Subject: Prong training collar with a quick-release buckle

Hello,

We supply dog trainers and want our own prong training collar: blunt prongs on the neck side, closed by a quick-release buckle with a leash ring. Trainers lose time, and sometimes the dog, fiddling with collars that are slow to open.

It is for dogs up to 40 kg with necks of 40 to 45 cm. The owner must be able to change the length by hand, without tools, in steps of 45 mm or less. The prongs should stand at least 18 mm clear of the collar to get through a thick coat, with no edge on their tips under 0.5 mm radius.

A steady leash pull of 400 N must leave nothing bent. In our bench pull the closed buckle must not part at 200 kg (1,960 N). It must open with finger and thumb at no more than 40 N a side, and a knock on one side must not open it. Where the hand grips it, keep the buckle within 35 mm wide and 15 mm thick. The whole collar should weigh no more than 260 g.

Our leash snaps fit a ring 25 mm wide inside, of 4 mm wire. The ring must swing through at least 90 degrees.

The collars live outdoors, get soaked, and are rinsed under a tap. We want them black, and the black must not flake off into the coat.

We expect to sell 40,000 a year and need an ex-works cost of 9 euros or less. The maker is a wire and strip metalworking firm. It has no welding line, and assembly is by hand at benches.

Please send us a proposal.

Regards,
Purchasing, training equipment

# The design

Two loads matter. The steady one is 400 N. If the leash pulls along the neck, one side of the loop can carry all of it, so I size every piece in the chain for the full 400 N. The other is the bench pull of 1,960 N on the buckle.

**Prongs and hinges from one wire**

The collar needs many prongs, hinges between them, and a length that changes by hand. Pressed links with riveted prongs would do it, but twenty prongs a collar means 800,000 rivets a year, and 9 euros won't carry that. So I bend each link from one wire: a return bend at the rear, two eyes, two legs, two hooks and two prongs. The hooks of one link lie in the eyes of the next.

The mass limit sets the wire. A middle link takes about 205 mm of it, which is 13 g in 3.2 mm wire, and all ten links come to about 128 g. In 4 mm wire they would weigh 1.56 times as much and take the collar from 235 to about 307 g. So it is 3.2 mm.

Each hook carries 200 N about 4.2 mm from the leg's middle line: 840 N·mm on a section modulus of 3.2 mm³, or 260 MPa before the bend's own stress rise. Annealed stainless yields near 215 MPa and would open. Hard-drawn 301 yields near 1,000 MPa and holds: the bend raises the stress to about 400. It is also springy, which gives me the fastening: the tips stand 1.9 mm a side (1.3 on the end links) wider than the eyes they go through. The owner squeezes the legs, feeds the tips in and turns the link down, and the spread should keep a slack joint from shaking apart, which is to be tested on worn links.

The prongs reach 22 mm past the neck-side face of the legs. Their tips are rounded to 0.8 mm.

A row of links has hooks at one end and eyes at the other, so a single row would need two different end pieces. I use two rows of five instead, mirrored about a small centre plate with four holes. Both rows then end alike. The last link has no eyes; its rear curls through two holes in an end plate and closes in a bight.

The buckle is 73 mm long and rigid, so something must let it lie along a curved neck. Short straps of 15 mm nylon webbing between end plates and buckle turn on the bars at both ends, and cost little. Each is wound twice round both bars, so four runs share the pull at each end.

Pin to pin, the loop is 21 + 8 × 40 + 2 × (31.5 + 29) + 2 × 40.5 + 68 = 611 mm. The tips stand about 21 mm inside it, so the neck has roughly 611 − 2π × 21 = 480 mm. Nine links would leave about 440, too little for a 45 cm neck. Ten it is.

**A steel latch inside 35 by 15 mm**

The cheapest buckle would be a plastic side-release. My latch arm carries 980 N at the bench pull, with a lever of about 3.3 mm at the hook's root, where the section is 4.15 × 2 mm. That gives about 680 MPa with the direct pull. In acetal, at about 65 MPa, the same outline would have to be 21 mm thick. So the latch is steel, and plastic only covers and releases it. A single hook would be simpler, but one knock would free it. Two arms face each other, and both must be squeezed.

Milled halves are out on cost. Case, plates and arms are 1.5 or 2 mm strip, stacked flat:

- The case is a folded sleeve, 27 mm wide and 8.5 mm deep. Riveted inside is the catch plate, a spear with two barbs and an angled strap eye. With no welding line, the plate also bridges the case's open seam.
- The insert has the other strap eye and a solid tongue, 23.5 mm wide, that runs 25 mm into the case.
- Two latch arms swing on hollow rivets between the insert and a keeper.

The hooks overlap the barbs by about 2.1 mm after rounding. Their faces are undercut by 13 degrees, so a pull draws them in. A spring between the arms, fitted at 11 mm from a free length of 13.8, gives about 5 N of preload. The arms' heels meet steel to steel, so the spring never rests on the plastic. Squeezing the cover's flanks swings the arms outward until they meet the case, and the hooks then clear by about half a millimetre.

The insert's strap bar sits about 8 mm neckward of its plate. At 400 N the insert's neck sees 400 × 8 / (20.6 × 2²/6) = 233 MPa, above annealed yield. Insert, catch plate and arms are therefore hard-rolled 301. The case, centre plate and end plates work at lower stress, as does the keeper with the leash near square, and all four are ordinary 304, which folds and blanks more cheaply.

The ring's bar lies on the neck side of the insert, so an outward pull bears on the insert itself. The keeper curls round the bar to hold it. The insert's shoulders stop the ring 7 degrees past square, before it reaches the cover.

**Making and assembling 40,000**

The links come off a CNC wire former. Centre plate, end plates and arms are blanked flat. Case, catch plate, insert and keeper run in progressive dies, with bend radii of four thicknesses in the hard strip's eyes. The barb and hook faces are shaved. The cover is moulded in acetal with all ribs and pegs along the pull, so the tool needs no slides. The ring, the 3 × 5 housing rivets and the thread are bought.

All the blackened steel is tumbled or bought smooth. The black is a coloured oxide on the steel itself: there is no coating to flake, and no thickness to allow for in the hinges.

Assembly runs in this order:

1. Rivet the catch plate into the case.
2. Lay the arms, pivot rivets and spring on the insert, then the ring and the keeper, and roll the rivet rims.
3. Put on the cover, heat-stake its two pegs through the rivets, and click the halves together.
4. Thread each end plate over its end link's prongs, hook on four middle links a side, and squeeze both rows into the centre plate.
5. Wind and sew the straps.

**Against the brief**

- Neck 40 to 45 cm: to be tested. By the sum above eight links give about 40 cm, nine 44 and ten 48, so a neck just over a step sits up to 4 cm loose.
- Length steps: met, 40 mm against 45. The hand force to unhook a link is to be tested.
- Prongs: tips met, rounded 0.8 mm against 0.5. The 18 mm of clearance is met over the legs, with 22, but missed beside the end links' bights, which stand about 10 mm neckward of the legs and leave 12. Their curls must turn outward instead.
- 400 N steady: missed with the leash leaning well toward the case, otherwise to be tested. The sums above hold, but a leash that pulls past the ring's stop levers the ring on it. At 30 degrees past square I estimate 185 MPa in the keeper, against 215. The ring's two legs, 21 mm from stop to snap, see 400 × sin 23° × 21 / (2 × 6.3) = 260 MPa, which bends annealed wire. Flat along the case, the moment is sin 83° / sin 23° = 2.5 times as great, which means about 470 MPa in the keeper and 660 in the ring. The ring needs a mount that lets it follow the leash down to the case. Its bow is in doubt even with the leash square: taken as a round ring, it sees 400 × 14.5 / (π × 6.3) = 293 MPa. So the ring must be bought in cold-drawn wire that yields above that.
- Buckle at 1,960 N: to be tested. I expect it to hold, with about 0.1 mm of set. The rest of the collar is weaker: I estimate that the end plates take a set near 1.3 kN and the link hooks near 1.5 kN.
- Squeeze of 40 N: about 22 N a side with the collar slack, to be tested. It is missed on a taut collar, because friction on the undercut hooks passes 40 N somewhere between 20 and 45 N of tension. The handler must slacken the leash first. That is the price of hooks that pull themselves in, and it is too high: a dog hung up by its collar keeps it taut. The latch needs a release that first takes the pull off the hooks, within 40 N a side at 400 N of tension, and that will add parts. Neither it nor the ring's new mount is in the model below, and tooling waits for both.
- One-sided knock: met, the other hook stays engaged.
- Buckle size: 31.8 mm wide and 13.3 mm thick where gripped, as modelled. To be checked again with the release and the ring's new mount, which must leave the cover's flanks free to squeeze. The strap eyes beyond the grip rise further toward the neck.
- Mass: about 235 g as modelled, to be weighed again. The release and the ring's new mount have 25 g between them.
- Ring: met, 25 mm inside, 4 mm wire, 107 degrees of swing against 90.
- Wet use and rinsing: to be tested. The materials are stainless steel, acetal and nylon, and the open ends drain. The latch is riveted shut, so grit has to be rinsed out. The black is no coating that could flake, but its wear at the hinges is to be tested.
- 9 euros: not costed. That has to be done before tooling, with the release and the ring's new mount included. One-piece links, strip parts, a mould without slides, and a bought ring and housing rivets serve it.

design.py (build123d, millimetres) builds the pieces and their assembly, and ends with product, the parts list, where each made piece names the folder of its shop programs. Its other words: bodies: what moves as one, the first standing still; joins: how the copies of a body hold; joints: a tree, each at 0 in the pose drawn; after: joints that move first; holds_by: the pair that keeps a setting, or hand, or load; lifted: off the floor for this move; stops: copies that meet at the end of a range; loops: pins that close a linkage; followers: pushed along until they touch; springs: their two ends; order: each copy with the way it comes from, and how far; show: about six seconds of the product at work; set: formed after fitting; comes_out: pulls right out; slack: loose by nature, but captive; along: threaded on before the wire is fixed; in_place: wound, tied or threaded where it sits; limbs: a latch, tab or flap that bends as part of its piece; yearly: how many are made in a year; spec: the ratings, loads, sizes and flows of such a product; aside: pushed off its place meanwhile.

FILE: design.py
"""Prong training collar with a quick-release buckle."""
from math import acos, asin, atan2, cos, degrees, hypot, radians, sin, sqrt, tan

from build123d import *


STAINLESS = "stainless steel 304"  # annealed strip and heading wire
HARD = "stainless spring steel 301"  # hard-rolled strip and hard-drawn wire

# Links: origin at the hooks' centre, x toward the buckle, y toward the neck
WIRE, TIP_ROUND, PITCH, HINGE_HALF = 3.2, 0.8, 40, 7
HOOK_R, HOOK_TURN, HOOK_PLAY = 4.2, 161, 0.15
SHANK, PRONG_R, PRONG_TURN, PRONG_TIP = 11.5, 12, 53, 4
EYE_R, RETURN_R, RETURN_BACK = 3.4, 5.8, 8.2  # the eyes open 3.6, for spare links of this gauge
EYE_X = PITCH - (HOOK_R - WIRE - HOOK_PLAY) - EYE_R
END_PITCH, CURL_TURN, CURL_RUN, SPLAY = 31.5, 163, 0.5, 4
END_HALF = HINGE_HALF - HOOK_R * tan(radians(SPLAY))

# Plates
PLATE, LINK_HOLE = 2, 3.8
CENTRE_T, CENTRE_L, CENTRE_R, CENTRE_HOLE_X = 1.5, 22, 3.5, 6.3
CENTRE_W = 21.5  # wide enough for the punch's webs
END_W, END_R, END_BACK, END_SPAN, OPENING = 23, 4, 1.5, 29, 11

# Straps of 15 mm webbing, and the bars that they are wound on
WEB_W, WEB_T, LAYER_GAP, STRAP_SPAN = 15, 1.5, 0.04, 40.5
LOOP_R, NECK_R, LOOP_NECK = 3, 4, 8.5
TACK_X, TACK_W, THREAD, STITCH = 10.5, 1, 0.25, 3
BAR, SLOT_W, SLOT_L, SLOT_R = 5.2, WEB_W + 1, 3.8, 1.2

# Buckle: x from the cover's edge toward the housing, y across, z from the case's face toward the neck
PLAY = 0.25
CASE_T, CASE_W, MOUTH, CASE_END, CASE_NOSE, SEAM = 1.5, 27, 13.4, 45.8, 2.4, 0.5
CASE_STEP_X, CASE_STEP_Z = 39.6, 4.7
RECESS_X, RECESS_L, RECESS_W, RECESS_R = 29.7, 25, 15, 6.5
RECESS_H = 1
EYE_NECK, EYE_W, EYE_ANGLE, EYE_BEND_R, EYE_FLARE, EYE_CORNER = 20.6, 24, 39, 8, 2.8, 4
INSERT_BEND_X, INSERT_SPAN, CATCH_BEND_X, CATCH_SPAN = -3.6, 9.5, 37, 11.2
INSERT_Z = CASE_T + RECESS_H + PLAY
DECK = INSERT_Z + PLATE
CATCH_Z = DECK + PLAY
CASE_H = CATCH_Z + PLATE + CASE_T
RING_WIRE, RING_W, RING_L, RING_CORNER = 4, 25, 26, 4.5
SEAT_R, SEAT_W, SEAT_WRAP = 2.1, 20, 100
RING_X, RING_Z = INSERT_BEND_X, DECK + SEAT_R

# Latch: two hooks close behind the barbs of the catch plate. The faces are undercut, so a pull draws the hooks in
CATCH_X, STEM_Y, BARB_Y, HOOK_Y, SHANK_Y, UNDERCUT, OVERTRAVEL, TIP_R, THROAT_R = 21.2, 1.9, 4.6, 1.85, 4.55, 13, 0.4, 0.3, 0.6
POINT_X, POINT_Y, SHOULDER_X, TONGUE_X, BODY_HALF, STOP_X, KEEPER_HALF = 16.8, 1.4, 26.8, 38.5, 13.5, -1.4, 12
LEAD_ANGLE, LEAD_IN, POINT_LEAD_IN = 30, 0.8, 1.5
FIX_X, FIX_Y, FIX_D, FIX_HEAD_D, FIX_HEAD_H, FIX_SINK_D = 31.8, 5.5, 3, 5.2, 1.8, 5.4
PIVOT_X, PIVOT_Y, TENON, BORE, JOURNAL, COLLAR_D, COLLAR_L, RIM_D, RIM_H = 8.5, 5.5, 4.5, 2.6, 5.5, 8, 1, 6.2, 0.7
ARM_PLAY, BOSS_R, BUTTON_X, BUTTON_R, BUTTON_GAP, HEEL_X, BACK_Y, NOSE_X = 0.1, 5.25, 2.8, 2, 0.15, 15, 8.7, 26.2
SPRING_X, SPRING_D, SPRING_WIRE, SPRING_L, SPRING_FREE, SPRING_COILS, LIP = 1.55, 3, 0.45, 11, 13.8, 13, 1
JOURNAL_L = PLATE + 2 * ARM_PLAY
ARM_Z, KEEPER_Z = DECK + JOURNAL_L / 2, DECK + JOURNAL_L + COLLAR_L
SPRING_Z = (DECK + KEEPER_Z) / 2
ARM_SWING, GRIP_SWING, RING_STOP, PULL_OUT = 10.8, 10.5, 97, 40

# Cover: z = 0 at the inside of its face
COVER_Z, WALL, COVER_W, COVER_INSIDE, COVER_ROUND, ROOT_R, DRAFT = -0.7, 1.2, 31.8, 29.2, 1.1, 0.5, 0.5
COVER_L, COVER_NOSE, TAB_L, TAB_W, TAB_H = 20, 1.9, 5.8, 23, 2.3
GRIP_L, GRIP_H, SKIRT_H = 13.3, 11.6, 5.7
GROOVE_X, GROOVE_PITCH, GROOVES, GROOVE_R, GROOVE_DEPTH = 1.1, 1.6, 11, 0.45, 0.25
RIB_X, RIB_L, RIB_W, RIB_ROOT, PEG_D, STAKE_D, STAKE_H = 4.9, 16.4, 0.9, 0.3, 2.5, 4.2, 0.7
STAND, PEG_H = INSERT_Z - COVER_Z, KEEPER_Z + PLATE + RIM_H - COVER_Z

LEFT_TURNS, RIGHT_TURNS = (11, 42, 13, 32, -2.5, 59), (18, 36.5, 12.5, 29.5, 7.5, 52)
FREE_TURNS, STRAP_SWING = [(-60, 60)] * 4 + [(-40, 40), (-40, 80)], 60
CENTRE_AT, CENTRE_TURN, BUCKLE_TURN, RING_TURN = (-8, 106), 5, -1.8, 48
LEAN, HEIGHT = 1.35, 14.5


def both_sides(half):
    """The corners (x, y, radius) of an outline that is symmetric about x."""
    return half + [(x, -y, r) for x, y, r in reversed(half)]


def outline(corners):
    """A face from its corners (x, y, radius)."""
    with BuildSketch() as face:
        with BuildLine():
            FilletPolyline([c[:2] for c in corners], radius=[c[2] for c in corners], close=True)
        make_face()
    return face.sketch


def crossing(dx, dy, radii):
    """Angle and length of the straight between two opposite bends, dx and dy apart."""
    return degrees(asin(radii / hypot(dx, dy)) - atan2(dy, dx)), sqrt(dx**2 + dy**2 - radii**2)


def run(edge, length):
    return Line(edge @ 1, edge @ 1 + (edge % 1) * length)


def bend(edge, radius, angle):
    return JernArc(edge @ 1, edge % 1, radius, angle)


def wire_form(line, d, about, tips=0):
    """A symmetric piece of wire, from half of its middle line."""
    with BuildPart() as form:
        with BuildSketch(Plane(line @ 0, z_dir=line % 0)):
            Circle(d / 2)
        sweep(path=line)
        mirror(about=about)
        if tips:
            fillet(form.faces().filter_by(GeomType.PLANE).edges(), tips)
    return form.part


def prong_line(leg_end):
    """Hook and prong, on from the end of a leg."""
    with BuildLine(Plane(leg_end)) as line:
        hook = JernArc((0, 0), (-1, 0), HOOK_R, -HOOK_TURN)
        run(bend(run(hook, SHANK), PRONG_R, PRONG_TURN), PRONG_TIP)
    return line.edges()


def middle_link_line():
    """Return bend, eye, leg and prong. The legs close in toward the hooks, so the tips spread wider than the eyes."""
    taper = degrees(asin(EYE_R / (EYE_X + HOOK_R)))
    angle, length = crossing(RETURN_BACK, HINGE_HALF, EYE_R + RETURN_R)
    with BuildLine(Plane.XZ.offset(HOOK_R)) as back:
        loop = JernArc((EYE_X - RETURN_BACK - RETURN_R, 0), (0, 1), RETURN_R, -90 - angle)
        eye = bend(run(loop, length), EYE_R, 180 + angle + taper)
        leg = run(eye, (EYE_X + HOOK_R) * cos(radians(taper)) - HOOK_R)
    return Wire(back.edges() + prong_line(Location(leg @ 1, (0, -taper, 0))))


def make_middle_link():
    return wire_form(middle_link_line(), WIRE, Plane.XY, TIP_ROUND)


def end_link_line():
    """Bight, curl, leg and prong."""
    with BuildLine(Plane.XY.offset(END_HALF)) as back:
        leg = Line((0, -HOOK_R), (END_PITCH, -HOOK_R))
        end = run(bend(leg, HOOK_R, CURL_TURN), CURL_RUN)
    bight = TangentArc(end @ 1 + (end % 1 - Vector(0, 0, 1)) * END_HALF, end @ 1, tangent=(0, 0, 1))
    return Wire(bight.edges() + back.edges() + prong_line(Location(leg @ 0, (SPLAY, 0, 0))))


def make_end_link():
    return wire_form(end_link_line(), WIRE, Plane.XY, TIP_ROUND)


def make_leash_ring():
    half = (RING_W + RING_WIRE) / 2
    with BuildLine() as line:  # the standard D-ring for a 25 mm strap, butt-welded in its straight bar
        corner = bend(Line((0, 0), (0, half - RING_CORNER)), RING_CORNER, -90)
        bend(run(corner, RING_L - RING_CORNER - half), half, -90)
    return wire_form(line.wire(), RING_WIRE, Plane.XZ)


CENTRE_OUTLINE = both_sides([(-CENTRE_L / 2, CENTRE_W / 2, CENTRE_R), (CENTRE_L / 2, CENTRE_W / 2, CENTRE_R)])
CENTRE_HOLES = [(x, y) for x in (-CENTRE_HOLE_X, CENTRE_HOLE_X) for y in (-HINGE_HALF, HINGE_HALF)]


def make_centre_plate():
    with BuildPart() as plate:
        with BuildSketch():
            add(outline(CENTRE_OUTLINE))
            with Locations(CENTRE_HOLES):
                Circle(LINK_HOLE / 2, mode=Mode.SUBTRACT)
        extrude(amount=CENTRE_T)
    return plate.part


END_OUTLINE = both_sides([(-END_BACK, END_W / 2, END_R), (END_SPAN + BAR / 2, END_W / 2, END_R)])
END_OPENING = both_sides([(END_SPAN - BAR / 2 - OPENING, SLOT_W / 2, SLOT_W / 2 - 0.1), (END_SPAN - BAR / 2, SLOT_W / 2, SLOT_R)])
END_HOLES = [(HOOK_R, -END_HALF), (HOOK_R, END_HALF)]


def make_end_plate():
    with BuildPart() as plate:
        with BuildSketch():
            add(outline(END_OUTLINE))
            add(outline(END_OPENING), mode=Mode.SUBTRACT)
            with Locations(END_HOLES):
                Circle(LINK_HOLE / 2, mode=Mode.SUBTRACT)
        extrude(amount=PLATE)
    return plate.part


def strap_line():
    """The webbing's middle line, wound twice round the end plate's bar and the buckle's."""
    r, layer, sewn = LOOP_R + WEB_T / 2, WEB_T + LAYER_GAP, STRAP_SPAN - 2 * LOOP_NECK
    first, other = (crossing(LOOP_NECK, NECK_R + y, r + NECK_R) for y in (0, layer))
    with BuildLine() as line:
        edge = Line((STRAP_SPAN - LOOP_NECK, 0), (LOOP_NECK, 0))
        for out in (0, layer):
            for (in_angle, in_run), (out_angle, out_run) in ((first, other), (other, other)):
                edge = run(bend(edge, NECK_R - out, in_angle), in_run)
                edge = run(bend(edge, r + out, -180 - in_angle - out_angle), out_run)
                edge = run(bend(edge, NECK_R - out, out_angle), sewn)
    return line.wire()


def make_strap():
    line = strap_line()
    with BuildPart() as strap:  # five layers between the loops
        with BuildSketch(Plane(line @ 0, x_dir=(0, 0, 1), z_dir=line % 0)):
            Rectangle(WEB_W, WEB_T)
        sweep(path=line)
    return strap.part


def make_stitching():
    """A bar tack through the layers and over their edges."""
    layers = 5 * WEB_T + 4 * LAYER_GAP
    with BuildPart() as tack:
        with BuildSketch(Plane.YZ):
            RectangleRounded(layers + 2 * THREAD, WEB_W + 2 * THREAD, THREAD)
            Rectangle(layers, WEB_W, mode=Mode.SUBTRACT)
        extrude(amount=TACK_W / 2, both=True)
        with BuildSketch(Plane.XZ), GridLocations(0, STITCH, 1, WEB_W // STITCH):
            Circle(THREAD / 2)
        extrude(amount=(layers + THREAD) / 2, both=True)
    return tack.part


CASE_BEND = 2 * CASE_T
CASE_HALF = CASE_W / 2 - CASE_BEND
CASE_STEP = [(CASE_STEP_X, CASE_STEP_Z, 1), (CASE_END, CASE_BEND + 0.4, 0), (CASE_END, CASE_BEND, 0)]
FIXINGS, FIX_HOLE = [(FIX_X, -FIX_Y), (FIX_X, FIX_Y)], FIX_D + 0.2  # room for the scatter of the folds


def make_buckle_case():
    with BuildPart() as case:
        with BuildSketch(Plane.YZ.offset(MOUTH)), Locations((0, CASE_H / 2)):
            RectangleRounded(CASE_W, CASE_H, CASE_BEND)
            RectangleRounded(CASE_W - 2 * CASE_T, CASE_H - 2 * CASE_T, CASE_T, mode=Mode.SUBTRACT)
            Rectangle(SEAM, CASE_H, align=(Align.CENTER, Align.MIN), mode=Mode.SUBTRACT)
        extrude(amount=CASE_END - MOUTH)
        with BuildSketch(Plane.XZ):
            add(outline([(CASE_END, CASE_H, 0), (CASE_STEP_X, CASE_H, 0)] + CASE_STEP[:2]))
        extrude(amount=CASE_W, both=True, mode=Mode.SUBTRACT)
        with BuildSketch(Plane.XY.offset(CASE_H)):  # the eye rises through a notch
            with Locations((CATCH_BEND_X, 0)):
                Rectangle(CASE_END, 2 * CASE_HALF, align=(Align.MIN, Align.CENTER))
            with Locations(FIXINGS):
                Circle(FIX_HOLE / 2)
        extrude(amount=-CASE_T, mode=Mode.SUBTRACT)
        with BuildSketch():
            with BuildLine():
                nose = ThreePointArc((CASE_END, -CASE_HALF), (CASE_END + CASE_NOSE, 0), (CASE_END, CASE_HALF))
                Line(nose @ 1, nose @ 0)
            make_face()
        extrude(amount=CASE_T)
        for z, mode in ((CASE_T, Mode.ADD), (0, Mode.SUBTRACT)):  # the insert slides on the back of the recess
            with BuildSketch(Plane.XY.offset(z)), Locations((RECESS_X, 0)):
                RectangleRounded(RECESS_L + 2 * RECESS_H, RECESS_W + 2 * RECESS_H, RECESS_R + RECESS_H)
            extrude(amount=RECESS_H, taper=45, mode=mode)
    return case.part


EYE_PLACE = Pos(0, 0, PLATE + EYE_BEND_R) * Rot(0, -EYE_ANGLE, 0) * Pos(0, 0, -PLATE - EYE_BEND_R)
CATCH_EYE, INSERT_EYE = Pos(CATCH_BEND_X, 0), Pos(INSERT_BEND_X, 0) * Rot(0, 0, 180)


def eye_side(span):
    return [(0, EYE_NECK / 2, 0), (0.8, EYE_NECK / 2, 2), (EYE_FLARE, EYE_W / 2, 3), (span + BAR / 2, EYE_W / 2, EYE_CORNER)]


def eye_opening(span):
    return both_sides([(span - BAR / 2 - x, SLOT_W / 2, SLOT_R) for x in (SLOT_L, 0)])


def strap_eye(span):
    """The angled eye at each end of the buckle, from the start of its bend; span reaches the middle of its bar."""
    with BuildPart() as eye:
        with BuildSketch(Plane.YZ):
            Rectangle(EYE_NECK, PLATE, align=(Align.CENTER, Align.MIN))
        revolve(axis=Axis((0, 0, PLATE + EYE_BEND_R), (0, -1, 0)), revolution_arc=EYE_ANGLE)
        with BuildSketch(Plane(EYE_PLACE)):
            add(outline(both_sides(eye_side(span))))
            add(outline(eye_opening(span)), mode=Mode.SUBTRACT)
        extrude(amount=PLATE)
    return eye.part


def lead_in(x):
    """Chamfers both faces at the front end of the plate in hand."""
    split(bisect_by=Plane(Location((x, 0, PLATE - LEAD_IN), (0, LEAD_ANGLE, 0))), keep=Keep.BOTTOM)
    split(bisect_by=Plane(Location((x, 0, LEAD_IN), (0, -LEAD_ANGLE, 0))), keep=Keep.TOP)


def on_face(y, gap=0):
    """A point of the barb's undercut face, or of the hook's, which stands a gap behind it."""
    return CATCH_X + gap + (y - STEM_Y) * tan(radians(UNDERCUT)), y


CATCH_THROAT = [(*on_face(BARB_Y), TIP_R), (*on_face(STEM_Y), THROAT_R), (CATCH_X + 2, STEM_Y, 2), (SHOULDER_X, BARB_Y - 0.4, 2)]
CATCH_SIDE = [(POINT_X, POINT_Y, 0), *CATCH_THROAT, (SHOULDER_X, EYE_NECK / 2, 1)]


def make_catch_plate():
    with BuildPart() as catch:  # it takes the pull from the hooks straight to the strap; all but the eye
        with BuildSketch():
            add(outline(both_sides(CATCH_SIDE + [(CATCH_BEND_X, EYE_NECK / 2, 0)])))
        extrude(amount=PLATE)
        split(bisect_by=Plane(Location((POINT_X, 0, POINT_LEAD_IN), (0, LEAD_ANGLE, 0))))  # it steers the tongue under
        with Locations(Plane.YX), Locations([(y, x) for x, y in FIXINGS]):
            CounterSinkHole(FIX_HOLE / 2, FIX_SINK_D / 2, counter_sink_angle=90)
        add(CATCH_EYE * strap_eye(CATCH_SPAN))
    return catch.part


def make_housing_rivet():
    grip = CASE_T + PLATE
    with BuildPart() as rivet:  # as set: the 1.5 of shank beyond the grip fills the holes and the countersink
        with BuildSketch(Plane.XZ):
            with BuildLine():
                Polyline((0, FIX_HEAD_H), (0, -grip), (FIX_SINK_D / 2, -grip),
                         (FIX_D / 2, (FIX_SINK_D - FIX_D) / 2 - grip), (FIX_D / 2, 0), (FIX_HEAD_D / 2, 0))
                TangentArc((0, FIX_HEAD_H), (FIX_HEAD_D / 2, 0), tangent=(1, 0))
            make_face()
        revolve()
    return rivet.part


SLIDE_HALF = CASE_W / 2 - CASE_T - PLAY
INSERT_SIDE = [(STOP_X, EYE_NECK / 2, 1.5), (STOP_X, BODY_HALF, TIP_R),  # the leash ring stops here, short of the cover
               (MOUTH, BODY_HALF, TIP_R), (MOUTH, SLIDE_HALF, 0.2), (TONGUE_X, SLIDE_HALF, 5)]  # this shoulder stops on the case
PIVOTS = [(PIVOT_X, -PIVOT_Y), (PIVOT_X, PIVOT_Y)]
RIVET_HOLE, ARM_HOLE = TENON + 0.1, JOURNAL + 0.15


def make_buckle_insert():
    with BuildPart() as insert:  # all but the eye
        with BuildSketch():
            add(outline(both_sides([(INSERT_BEND_X, EYE_NECK / 2, 0)] + INSERT_SIDE)))
            with Locations(PIVOTS):
                Circle(RIVET_HOLE / 2, mode=Mode.SUBTRACT)
        extrude(amount=PLATE)
        lead_in(TONGUE_X)
        add(INSERT_EYE * strap_eye(INSERT_SPAN))
    return insert.part


SEAT_RISE = degrees(acos(1 - (RING_Z + SEAT_R - KEEPER_Z) / (SEAT_R + 2 * PLATE)))
SEAT_X = RING_X + (SEAT_R + 2 * PLATE) * sin(radians(SEAT_RISE))
KEEPER_SIDE = [(SEAT_X + 1.5, SEAT_W / 2, 1), (SEAT_X + 3.5, KEEPER_HALF, 1.5), (MOUTH - 0.2, KEEPER_HALF, 3)]


def make_keeper():
    with BuildPart() as keeper:  # all but the ring's seat
        with BuildSketch():
            add(outline(both_sides([(SEAT_X, SEAT_W / 2, 0)] + KEEPER_SIDE)))
            with Locations(PIVOTS):
                Circle(RIVET_HOLE / 2, mode=Mode.SUBTRACT)
        extrude(amount=PLATE)
        with BuildLine(Plane.XZ) as seat:
            bend(JernArc((SEAT_X, PLATE / 2), (-1, 0), 1.5 * PLATE, -SEAT_RISE), SEAT_R + PLATE / 2, SEAT_RISE + SEAT_WRAP)
        sweep(keeper.faces().sort_by(Axis.X)[0], seat.line)
    return keeper.part


BUTTON_Y, SEAT_Y, LIP_X = COVER_INSIDE / 2 - BUTTON_GAP, SPRING_L / 2, SPRING_X - SPRING_D / 2 - 0.15
ARM_THROAT = [(CATCH_X - 2, SHANK_Y, 3), (*on_face(SHANK_Y, OVERTRAVEL), THROAT_R), (*on_face(HOOK_Y, OVERTRAVEL), TIP_R)]
ARM_OUTLINE = [
    (PIVOT_X - BOSS_R, SEAT_Y, 0.2), (PIVOT_X - BOSS_R, PIVOT_Y - BOSS_R, BOSS_R - 0.25),  # boss
    (HEEL_X - 3, PIVOT_Y - BOSS_R, 2), (HEEL_X - 2, 0, 2), (HEEL_X + 0.5, 0, 1), (HEEL_X + 1, STEM_Y, 2),  # the two heels meet, and take the spring's preload
    *ARM_THROAT, (NOSE_X, SHANK_Y + 0.2, 1), (NOSE_X, BACK_Y - 2, 1),  # the hook is ramped right up to its crest
    (CATCH_X + 1, BACK_Y, 3), (PIVOT_X + BOSS_R, BACK_Y, 1), (PIVOT_X + 2.5, PIVOT_Y + BOSS_R, 4),  # its back stops on the case
    (BUTTON_X + BUTTON_R + 1, PIVOT_Y + BOSS_R, 1.5), (BUTTON_X + BUTTON_R - 0.5, BUTTON_Y, BUTTON_R), (BUTTON_X - BUTTON_R + 0.3, BUTTON_Y, BUTTON_R),  # button
    (LIP_X - LIP, SEAT_Y + 1, 3), (LIP_X - LIP, SEAT_Y - LIP, 0.4), (LIP_X, SEAT_Y - LIP, 0.4), (LIP_X, SEAT_Y, 0.2)]  # the spring sits between lip and boss


def make_latch_arm():
    with BuildPart() as arm:
        with BuildSketch():
            add(outline(ARM_OUTLINE))
            with Locations(PIVOTS[1]):
                Circle(ARM_HOLE / 2, mode=Mode.SUBTRACT)
        extrude(amount=PLATE)
        lead_in(NOSE_X)
    return arm.part


def make_pivot_rivet():
    with BuildPart() as rivet:  # hollow, so that its rims roll over lightly; its shoulders leave the arm free
        z = -PLATE - RIM_H
        for d, length in ((RIM_D, RIM_H), (TENON, PLATE), (JOURNAL, JOURNAL_L), (COLLAR_D, COLLAR_L), (TENON, PLATE), (RIM_D, RIM_H)):
            with BuildSketch(Plane.XY.offset(z)):
                Circle(d / 2)
            extrude(amount=length)
            z += length
        ends = rivet.faces().sort_by(Axis.Z)
        fillet(ends[0].edges() + ends[-1].edges(), RIM_H / 2)
        Hole(BORE / 2)
    return rivet.part


def make_return_spring():
    with BuildPart() as spring:
        with BuildSketch():
            Circle(SPRING_D / 2)
            Circle(SPRING_D / 2 - SPRING_WIRE, mode=Mode.SUBTRACT)
        extrude(amount=SPRING_L)
    return spring.part

def make_cover():
    half, inside, tab, lean = COVER_W / 2, COVER_INSIDE / 2, TAB_W / 2, GRIP_H * tan(radians(DRAFT))
    with BuildPart() as grip:  # a ribbed flank, which bends in onto the arm's button, as far as the insert's edge
        with BuildSketch(Plane.YZ):
            add(outline([(0, -WALL / 2, 0), (inside, -WALL / 2, 0), (half, 0, 0), (half - 2 * lean, 2 * GRIP_H, 0),
                         (inside + 2 * lean, 2 * GRIP_H, 0), (inside, 0, ROOT_R), (0, 0, 0)]))
        extrude(amount=COVER_W, both=True)
        with BuildSketch(Plane.XZ):
            add(outline([(0, -WALL, 0), (COVER_L, -WALL, 0), (COVER_L, 0, 0), (COVER_L - 1, SKIRT_H - 1, 3.5), (GRIP_L, SKIRT_H, 0.4),
                         (GRIP_L - lean, GRIP_H, 0.3), (lean, GRIP_H, 0.3), (0, 0, 0)]))
        extrude(amount=COVER_W, both=True, mode=Mode.INTERSECT)
        with Locations([(GROOVE_X + k * GROOVE_PITCH, half + GROOVE_R - GROOVE_DEPTH, GROOVE_DEPTH) for k in range(GROOVES)]):
            Cone(GROOVE_R, GROOVE_R + lean, GRIP_H, align=(Align.CENTER, Align.CENTER, Align.MIN), mode=Mode.SUBTRACT)
    with BuildPart() as cover:
        with BuildSketch():
            with BuildLine():
                FilletPolyline((COVER_L, inside), (COVER_L, half), (0, half), (0, tab), (-TAB_L, tab), (-TAB_L, 0),
                               (COVER_L + COVER_NOSE, 0), radius=[0, 0, WALL, 0, 0])
                TangentArc((COVER_L + COVER_NOSE, 0), (COVER_L, inside), tangent=(0, 1))
            make_face()
        extrude(amount=-WALL)
        fillet(cover.edges().group_by(Axis.Z)[0].filter_by_position(Axis.Y, tab - 1, COVER_W).filter_by_position(Axis.X, -TAB_L, COVER_L - 1), COVER_ROUND)
        add(grip.part)
        with BuildSketch(Plane.YZ.offset(-TAB_L)):  # the tab's side wall
            add(outline([(0, -WALL / 2, 0), (tab - WALL, -WALL / 2, 0), (tab, 0, 0), (tab - lean / 2, TAB_H, 0.3),
                         (tab - WALL + lean / 2, TAB_H, 0.3), (tab - WALL, 0, ROOT_R), (0, 0, 0)]))
        extrude(amount=TAB_L)
        mirror(about=Plane.XZ)
        with BuildSketch():  # ribs bear on the insert, and leave the face's edges free to flex
            with Locations([(RIB_X, y) for _, y in PIVOTS]):
                SlotOverall(RIB_L, RIB_W)
            with Locations((PIVOT_X, 0)):
                Rectangle(RIB_W, 2 * PIVOT_Y)
        extrude(amount=STAND, taper=DRAFT)
        with BuildSketch(Plane.XY.offset(STAND - RIM_H - PLAY)), Locations(PIVOTS):
            Circle(RIM_D / 2 + PLAY)
        extrude(amount=STAND, taper=-DRAFT, mode=Mode.SUBTRACT)
        with BuildSketch(), Locations(PIVOTS):  # two pegs pass through the pivot rivets and are heat-staked
            Circle(PEG_D / 2)
        extrude(amount=PEG_H, taper=DRAFT)
        with BuildSketch(Plane.XY.offset(PEG_H)), Locations(PIVOTS):
            Circle(STAKE_D / 2)
        extrude(amount=STAKE_H, taper=30)
        inside_face = cover.faces().filter_by(Plane.XY).filter_by_position(Axis.Z, -WALL / 2, WALL / 2).sort_by(SortBy.AREA)[-1]
        fillet(inside_face.inner_wires().edges(), RIB_ROOT)
    return cover.part


def row(start, turns):
    """The places of four middle links, the end link, the end plate, and the end plate's bar."""
    places, pin = [], start * Pos(CENTRE_HOLE_X + HOOK_R, 0)
    for turn, step in zip(turns, [(PITCH, -HOOK_R)] * 4 + [(END_PITCH, 0), (END_SPAN, 0)]):
        places.append(pin * Rot(0, 0, turn))
        pin = places[-1] * Pos(step)
    return places, pin.position


def heading(start, end):
    return Pos(start) * Rot(0, 0, degrees(atan2((end - start).Y, (end - start).X)))


# The two straps close the loop, and so place the buckle
EDGEWISE, OVER = Rot(-90, 0, 0), Rot(180, 0, 0)
centre, buckle = Pos(CENTRE_AT) * Rot(0, 0, CENTRE_TURN), Rot(0, 0, BUCKLE_TURN) * EDGEWISE
(left, left_bar), (right, right_bar) = row(centre * Rot(0, 0, 180), LEFT_TURNS), row(centre * OVER, RIGHT_TURNS)
left_eye, right_eye = ((buckle * Pos(0, 0, z) * eye * EYE_PLACE * Pos(span, 0, PLATE / 2)).position
                       for z, eye, span in ((INSERT_Z, INSERT_EYE, INSERT_SPAN), (CATCH_Z, CATCH_EYE, CATCH_SPAN)))
gap = right_bar - left_bar - (right_eye - left_eye)
shift = left_bar - left_eye + gap / 2 + gap.normalized().rotate(Axis.Z, -90) * sqrt(STRAP_SPAN**2 - gap.length**2 / 4)
left.append(heading(left_bar, left_eye + shift))
right.append(heading(right_bar, right_eye + shift) * OVER)

floor = Pos(0, 0, HEIGHT) * Rot(-LEAN, 0, 0)
centre, buckle = floor * centre, floor * Pos(shift) * buckle
left, right = [floor * place for place in left], [floor * place for place in right]

if __name__ == "__main__":
    middle_link, end_link, end_plate = make_middle_link(), make_end_link(), make_end_plate()
    strap, stitching, latch_arm, pivot_rivet = make_strap(), make_stitching(), make_latch_arm(), make_pivot_rivet()
    assembly = Compound(children=[
        centre * EDGEWISE * Pos(0, 0, -CENTRE_T / 2) * make_centre_plate(),  # Centre plate-1
        *[place * middle_link for place in left[:4] + right[:4]],  # Middle link
        *[side[4] * end_link for side in (left, right)],  # End link
        *[side[5] * EDGEWISE * Pos(0, 0, -PLATE / 2) * end_plate for side in (left, right)],  # End plate
        *[side[6] * strap for side in (left, right)],  # Strap
        *[side[6] * Pos(x, 0) * stitching for side in (left, right) for x in (TACK_X, STRAP_SPAN - TACK_X)],  # Stitching
        buckle * make_buckle_case(),  # Buckle case-1
        buckle * Pos(0, 0, CATCH_Z) * make_catch_plate(),  # Catch plate-1
        *[buckle * Pos(x, y, CASE_H) * make_housing_rivet() for x, y in FIXINGS],  # Housing rivet
        buckle * Pos(0, 0, INSERT_Z) * make_buckle_insert(),  # Buckle insert-1
        buckle * Pos(0, 0, KEEPER_Z) * make_keeper(),  # Keeper-1
        *[buckle * Pos(0, 0, ARM_Z) * hand * Pos(0, 0, -PLATE / 2) * latch_arm for hand in (OVER, Pos())],  # Latch arm
        *[buckle * Pos(x, y, DECK) * pivot_rivet for x, y in PIVOTS],  # Pivot rivet
        buckle * Pos(SPRING_X, -SEAT_Y, SPRING_Z) * EDGEWISE * make_return_spring(),  # Return spring-1
        buckle * Pos(0, 0, COVER_Z) * make_cover(),  # Cover-1
        buckle * Pos(RING_X, 0, RING_Z) * Rot(0, 180 - RING_TURN, 0) * make_leash_ring(),  # Leash ring-1
    ])


def at(place, *point):
    return list((place * Pos(*point)).position)


def way(place, *direction):
    return list((place * Pos(*direction)).position - place.position)


def steel(folder, material=STAINLESS, **more):
    return {"folder": folder, "material": material, "finish": "blackened steel", **more}


# Each row is a chain of hinges from the centre plate to its half of the buckle.
bodies = {"housing": ["Catch plate-1", "Buckle case-1", "Housing rivet-1", "Housing rivet-2"], "centre plate": ["Centre plate-1"], "ring": ["Leash ring-1"],
          "insert": ["Buckle insert-1", "Keeper-1", "Pivot rivet-1", "Pivot rivet-2", "Cover-1", "Return spring-1"],
          "upper arm": ["Latch arm-1"], "lower arm": ["Latch arm-2"]}
hinges, threading = [], []
for n, side, places, turns, end in ((1, "left", left, LEFT_TURNS, "insert"), (2, "right", right, RIGHT_TURNS, "housing")):
    names = [f"{side} link {k}" for k in range(1, 6)] + [f"{side} plate", f"{side} strap"]
    copies = [f"Middle link-{4 * n - 3 + k}" for k in range(4)] + [f"End link-{n}", f"End plate-{n}", f"Strap-{n}"]
    bodies.update({name: [copy] for name, copy in zip(names, copies)})
    bodies[names[-1]] += [f"Stitching-{2 * n - 1}", f"Stitching-{2 * n}"]
    ranges = [[low - turn, high - turn] for (low, high), turn in zip(FREE_TURNS, turns)] + [[-STRAP_SWING, STRAP_SWING]] * 2
    for moves, on, pin, swing in zip(["centre plate"] + names, names + [end], places + [places[-1] * Pos(STRAP_SPAN, 0)], ranges):
        hinges.append({"name": moves, "type": "hinge", "on": on, "moves": moves, "at": at(pin, 0, 0), "axis": way(pin, 0, 0, -1), "range": swing, "limp": True})
    threading += [{"put": [copies[4]], "from": [0, 0, 1], "travel": 40}, {"put": [copies[5]], "along": copies[4]},  # the end plate goes over the prongs first
                  *[{"put": [copies[k]], "along": copies[k + 1]} for k in (3, 2, 1, 0)]]
closing = hinges.pop(len(hinges) // 2)
LATCHES = ((1, "upper", -1), (2, "lower", 1))
FROM_NECK, FROM_OUTSIDE = {"from": way(buckle, 0, 0, 1), "travel": 15}, {"from": way(buckle, 0, 0, -1), "travel": 15}
SQUEEZED, LET_GO = {"upper grip": GRIP_SWING, "lower grip": GRIP_SWING}, {"upper grip": 0, "lower grip": 0}

product = {
    "name": "Prong dog collar with quick-release buckle",
    "yearly": 40000,
    "pieces": {
        "Middle link": steel("middle_link", HARD), "End link": steel("end_link", HARD), "Centre plate": steel("centre_plate"), "End plate": steel("end_plate"),
        "Buckle case": steel("buckle_case"), "Buckle insert": steel("buckle_insert", HARD), "Keeper": steel("keeper"),
        "Catch plate": steel("catch_plate", HARD), "Latch arm": steel("latch_arm", HARD),
        "Housing rivet": {"bought": "DIN 660 round-head rivet 3 x 5", "material": STAINLESS, "finish": "blackened steel", "set": True},
        "Pivot rivet": steel("pivot_rivet", set=True),
        "Leash ring": {"bought": "welded D-ring 25 x 4", "material": STAINLESS, "finish": "blackened steel"},
        "Return spring": {"folder": "return_spring", "material": HARD, "finish": "stainless steel"},
        "Cover": {"folder": "cover", "material": "acetal (POM)", "finish": "black plastic", "set": True},
        "Strap": {"folder": "strap", "material": "fabric", "finish": "black fabric"},
        "Stitching": {"bought": "bonded nylon sewing thread", "material": "thread", "finish": "black fabric", "grams": 0.02},
    },
    "bodies": bodies,
    "joins": [*[[f"Pivot rivet-{n}", "Cover-1", "stake"] for n in (1, 2)],
              *[[f"Pivot rivet-{n}", plate, "stake"] for n in (1, 2) for plate in ("Buckle insert-1", "Keeper-1")],
              *[[f"Stitching-{n}", f"Strap-{(n + 1) // 2}", "sew"] for n in range(1, 5)]],
    "joints": [
        {"name": "unbuckle", "type": "slide", "on": "housing", "moves": "insert", "at": at(buckle, MOUTH, 0, DECK), "axis": way(buckle, -1, 0, 0),
         "range": [0, PULL_OUT], "comes_out": True, "lifted": True, "after": SQUEEZED,
         "holds_by": ["Latch arm-1", "Catch plate-1"]},  # both arms hold alike, and it clicks shut without a squeeze
        *[{"name": f"{side} arm", "type": "hinge", "on": "insert", "moves": f"{side} arm", "at": at(buckle, PIVOT_X, s * PIVOT_Y, ARM_Z),
           "axis": way(buckle, 0, 0, s), "range": [0, ARM_SWING]} for _, side, s in LATCHES],
        {"name": "ring", "type": "hinge", "on": "insert", "moves": "ring", "at": at(buckle, RING_X, 0, RING_Z), "axis": way(floor, 0, 0, 1),
         "range": [-10 - RING_TURN, RING_STOP - RING_TURN], "slack": True},  # from the strap to the insert's shoulders
        *hinges],
    "loops": [{"between": [closing["on"], closing["moves"]], "at": closing["at"], "axis": closing["axis"]}],
    "limbs": [{"name": f"{side} grip", "of": "Cover-1", "box": [[-1, s * COVER_W / 2 - 2.5, ROOT_R], [COVER_L + 1, s * COVER_W / 2 + 2.5, GRIP_H + 1]],
               "at": at(buckle, GRIP_L / 2, s * (COVER_W + COVER_INSIDE) / 4, COVER_Z), "axis": way(buckle, s, 0, 0), "range": [0, GRIP_SWING]}
              for _, side, s in LATCHES],
    "followers": [{"joint": f"{side} arm", "between": [f"Latch arm-{n}", f"{side} grip", "Catch plate-1"], "toward": -1} for n, side, _ in LATCHES],
    "stops": [{"joint": "unbuckle", "at": 0, "between": ["Buckle insert-1", "Buckle case-1"]},
              {"joint": "ring", "at": RING_STOP - RING_TURN, "between": ["Leash ring-1", "Buckle insert-1"]},
              *[{"joint": f"{side} arm", "at": 0, "between": [f"Latch arm-{n}", f"Latch arm-{3 - n}"]} for n, side, _ in LATCHES],
              *[{"joint": f"{side} arm", "at": ARM_SWING, "between": [f"Latch arm-{n}", "Buckle case-1"]} for n, side, _ in LATCHES]],
    "springs": [{"copy": "Return spring-1", "from": ["upper arm", at(buckle, SPRING_X, -SEAT_Y, SPRING_Z)],
                 "to": ["lower arm", at(buckle, SPRING_X, SEAT_Y, SPRING_Z)]}],
    "order": [
        {"put": ["Buckle insert-1"]},
        *[{"put": [f"Latch arm-{n}"], **FROM_NECK} for n in (1, 2)],
        {"group": "housing", "steps": [{"put": ["Catch plate-1"]}, {"put": ["Buckle case-1"], "from": way(buckle, -1, 0, 0), "travel": 35},
                                       {"put": ["Housing rivet-1", "Housing rivet-2"], **FROM_NECK}]},  # set on a flat blade in the tongue's place
        {"put": ["@housing"], "from": way(buckle, 1, 0, 0), "travel": 30,
         "aside": {f"Latch arm-{n}": way(buckle, 0, s * (BARB_Y - HOOK_Y - OVERTRAVEL), 0) for n, _, s in LATCHES}},
        {"put": ["Pivot rivet-1", "Pivot rivet-2", "Return spring-1"], **FROM_NECK},
        {"put": ["Leash ring-1"], "path": [way(buckle, 0, 0, 10), way(buckle, -25, 0, 20)]},
        {"put": ["Keeper-1"], **FROM_NECK},
        {"put": ["Cover-1"], **FROM_OUTSIDE},
        {"group": "chain", "steps": [*threading, {"put": ["Centre plate-1"], "along": "Middle link-1"}]},  # both rows' last prongs are squeezed into it
        {"put": ["@chain"], "from": [0, 0, 1], "travel": 40},
        {"put": ["Strap-1", "Strap-2"], "in_place": "threaded"},
        {"put": [f"Stitching-{n}" for n in range(1, 5)], "in_place": "threaded"}],  # sewn
    "show": [{"move": SQUEEZED, "seconds": 0.6}, {"move": {"unbuckle": PULL_OUT}, "seconds": 1.3}, {"move": LET_GO, "seconds": 0.3},
             {"move": {"unbuckle": 0}, "seconds": 1.4},
             {"move": {"unbuckle": 0, "ring": 40, "left link 3": -25, "right link 3": -25}, "seconds": 1.2},
             {"move": {"unbuckle": 0, "ring": 0, "left link 3": 0, "right link 3": 0}, "seconds": 1.2}],
    "spec": {"grams": 235, "use": "outdoor, wet",  # a dog of 40 kg on the leash; the buckle must not part at 200 kg
             "loads": [{"on": "Leash ring-1", "newtons": 400, "way": way(buckle, 0, 0, -1)},
                       {"on": "Buckle insert-1", "newtons": 1960, "way": way(buckle, -1, 0, 0), "at": at(floor, left_eye + shift)}]},
}
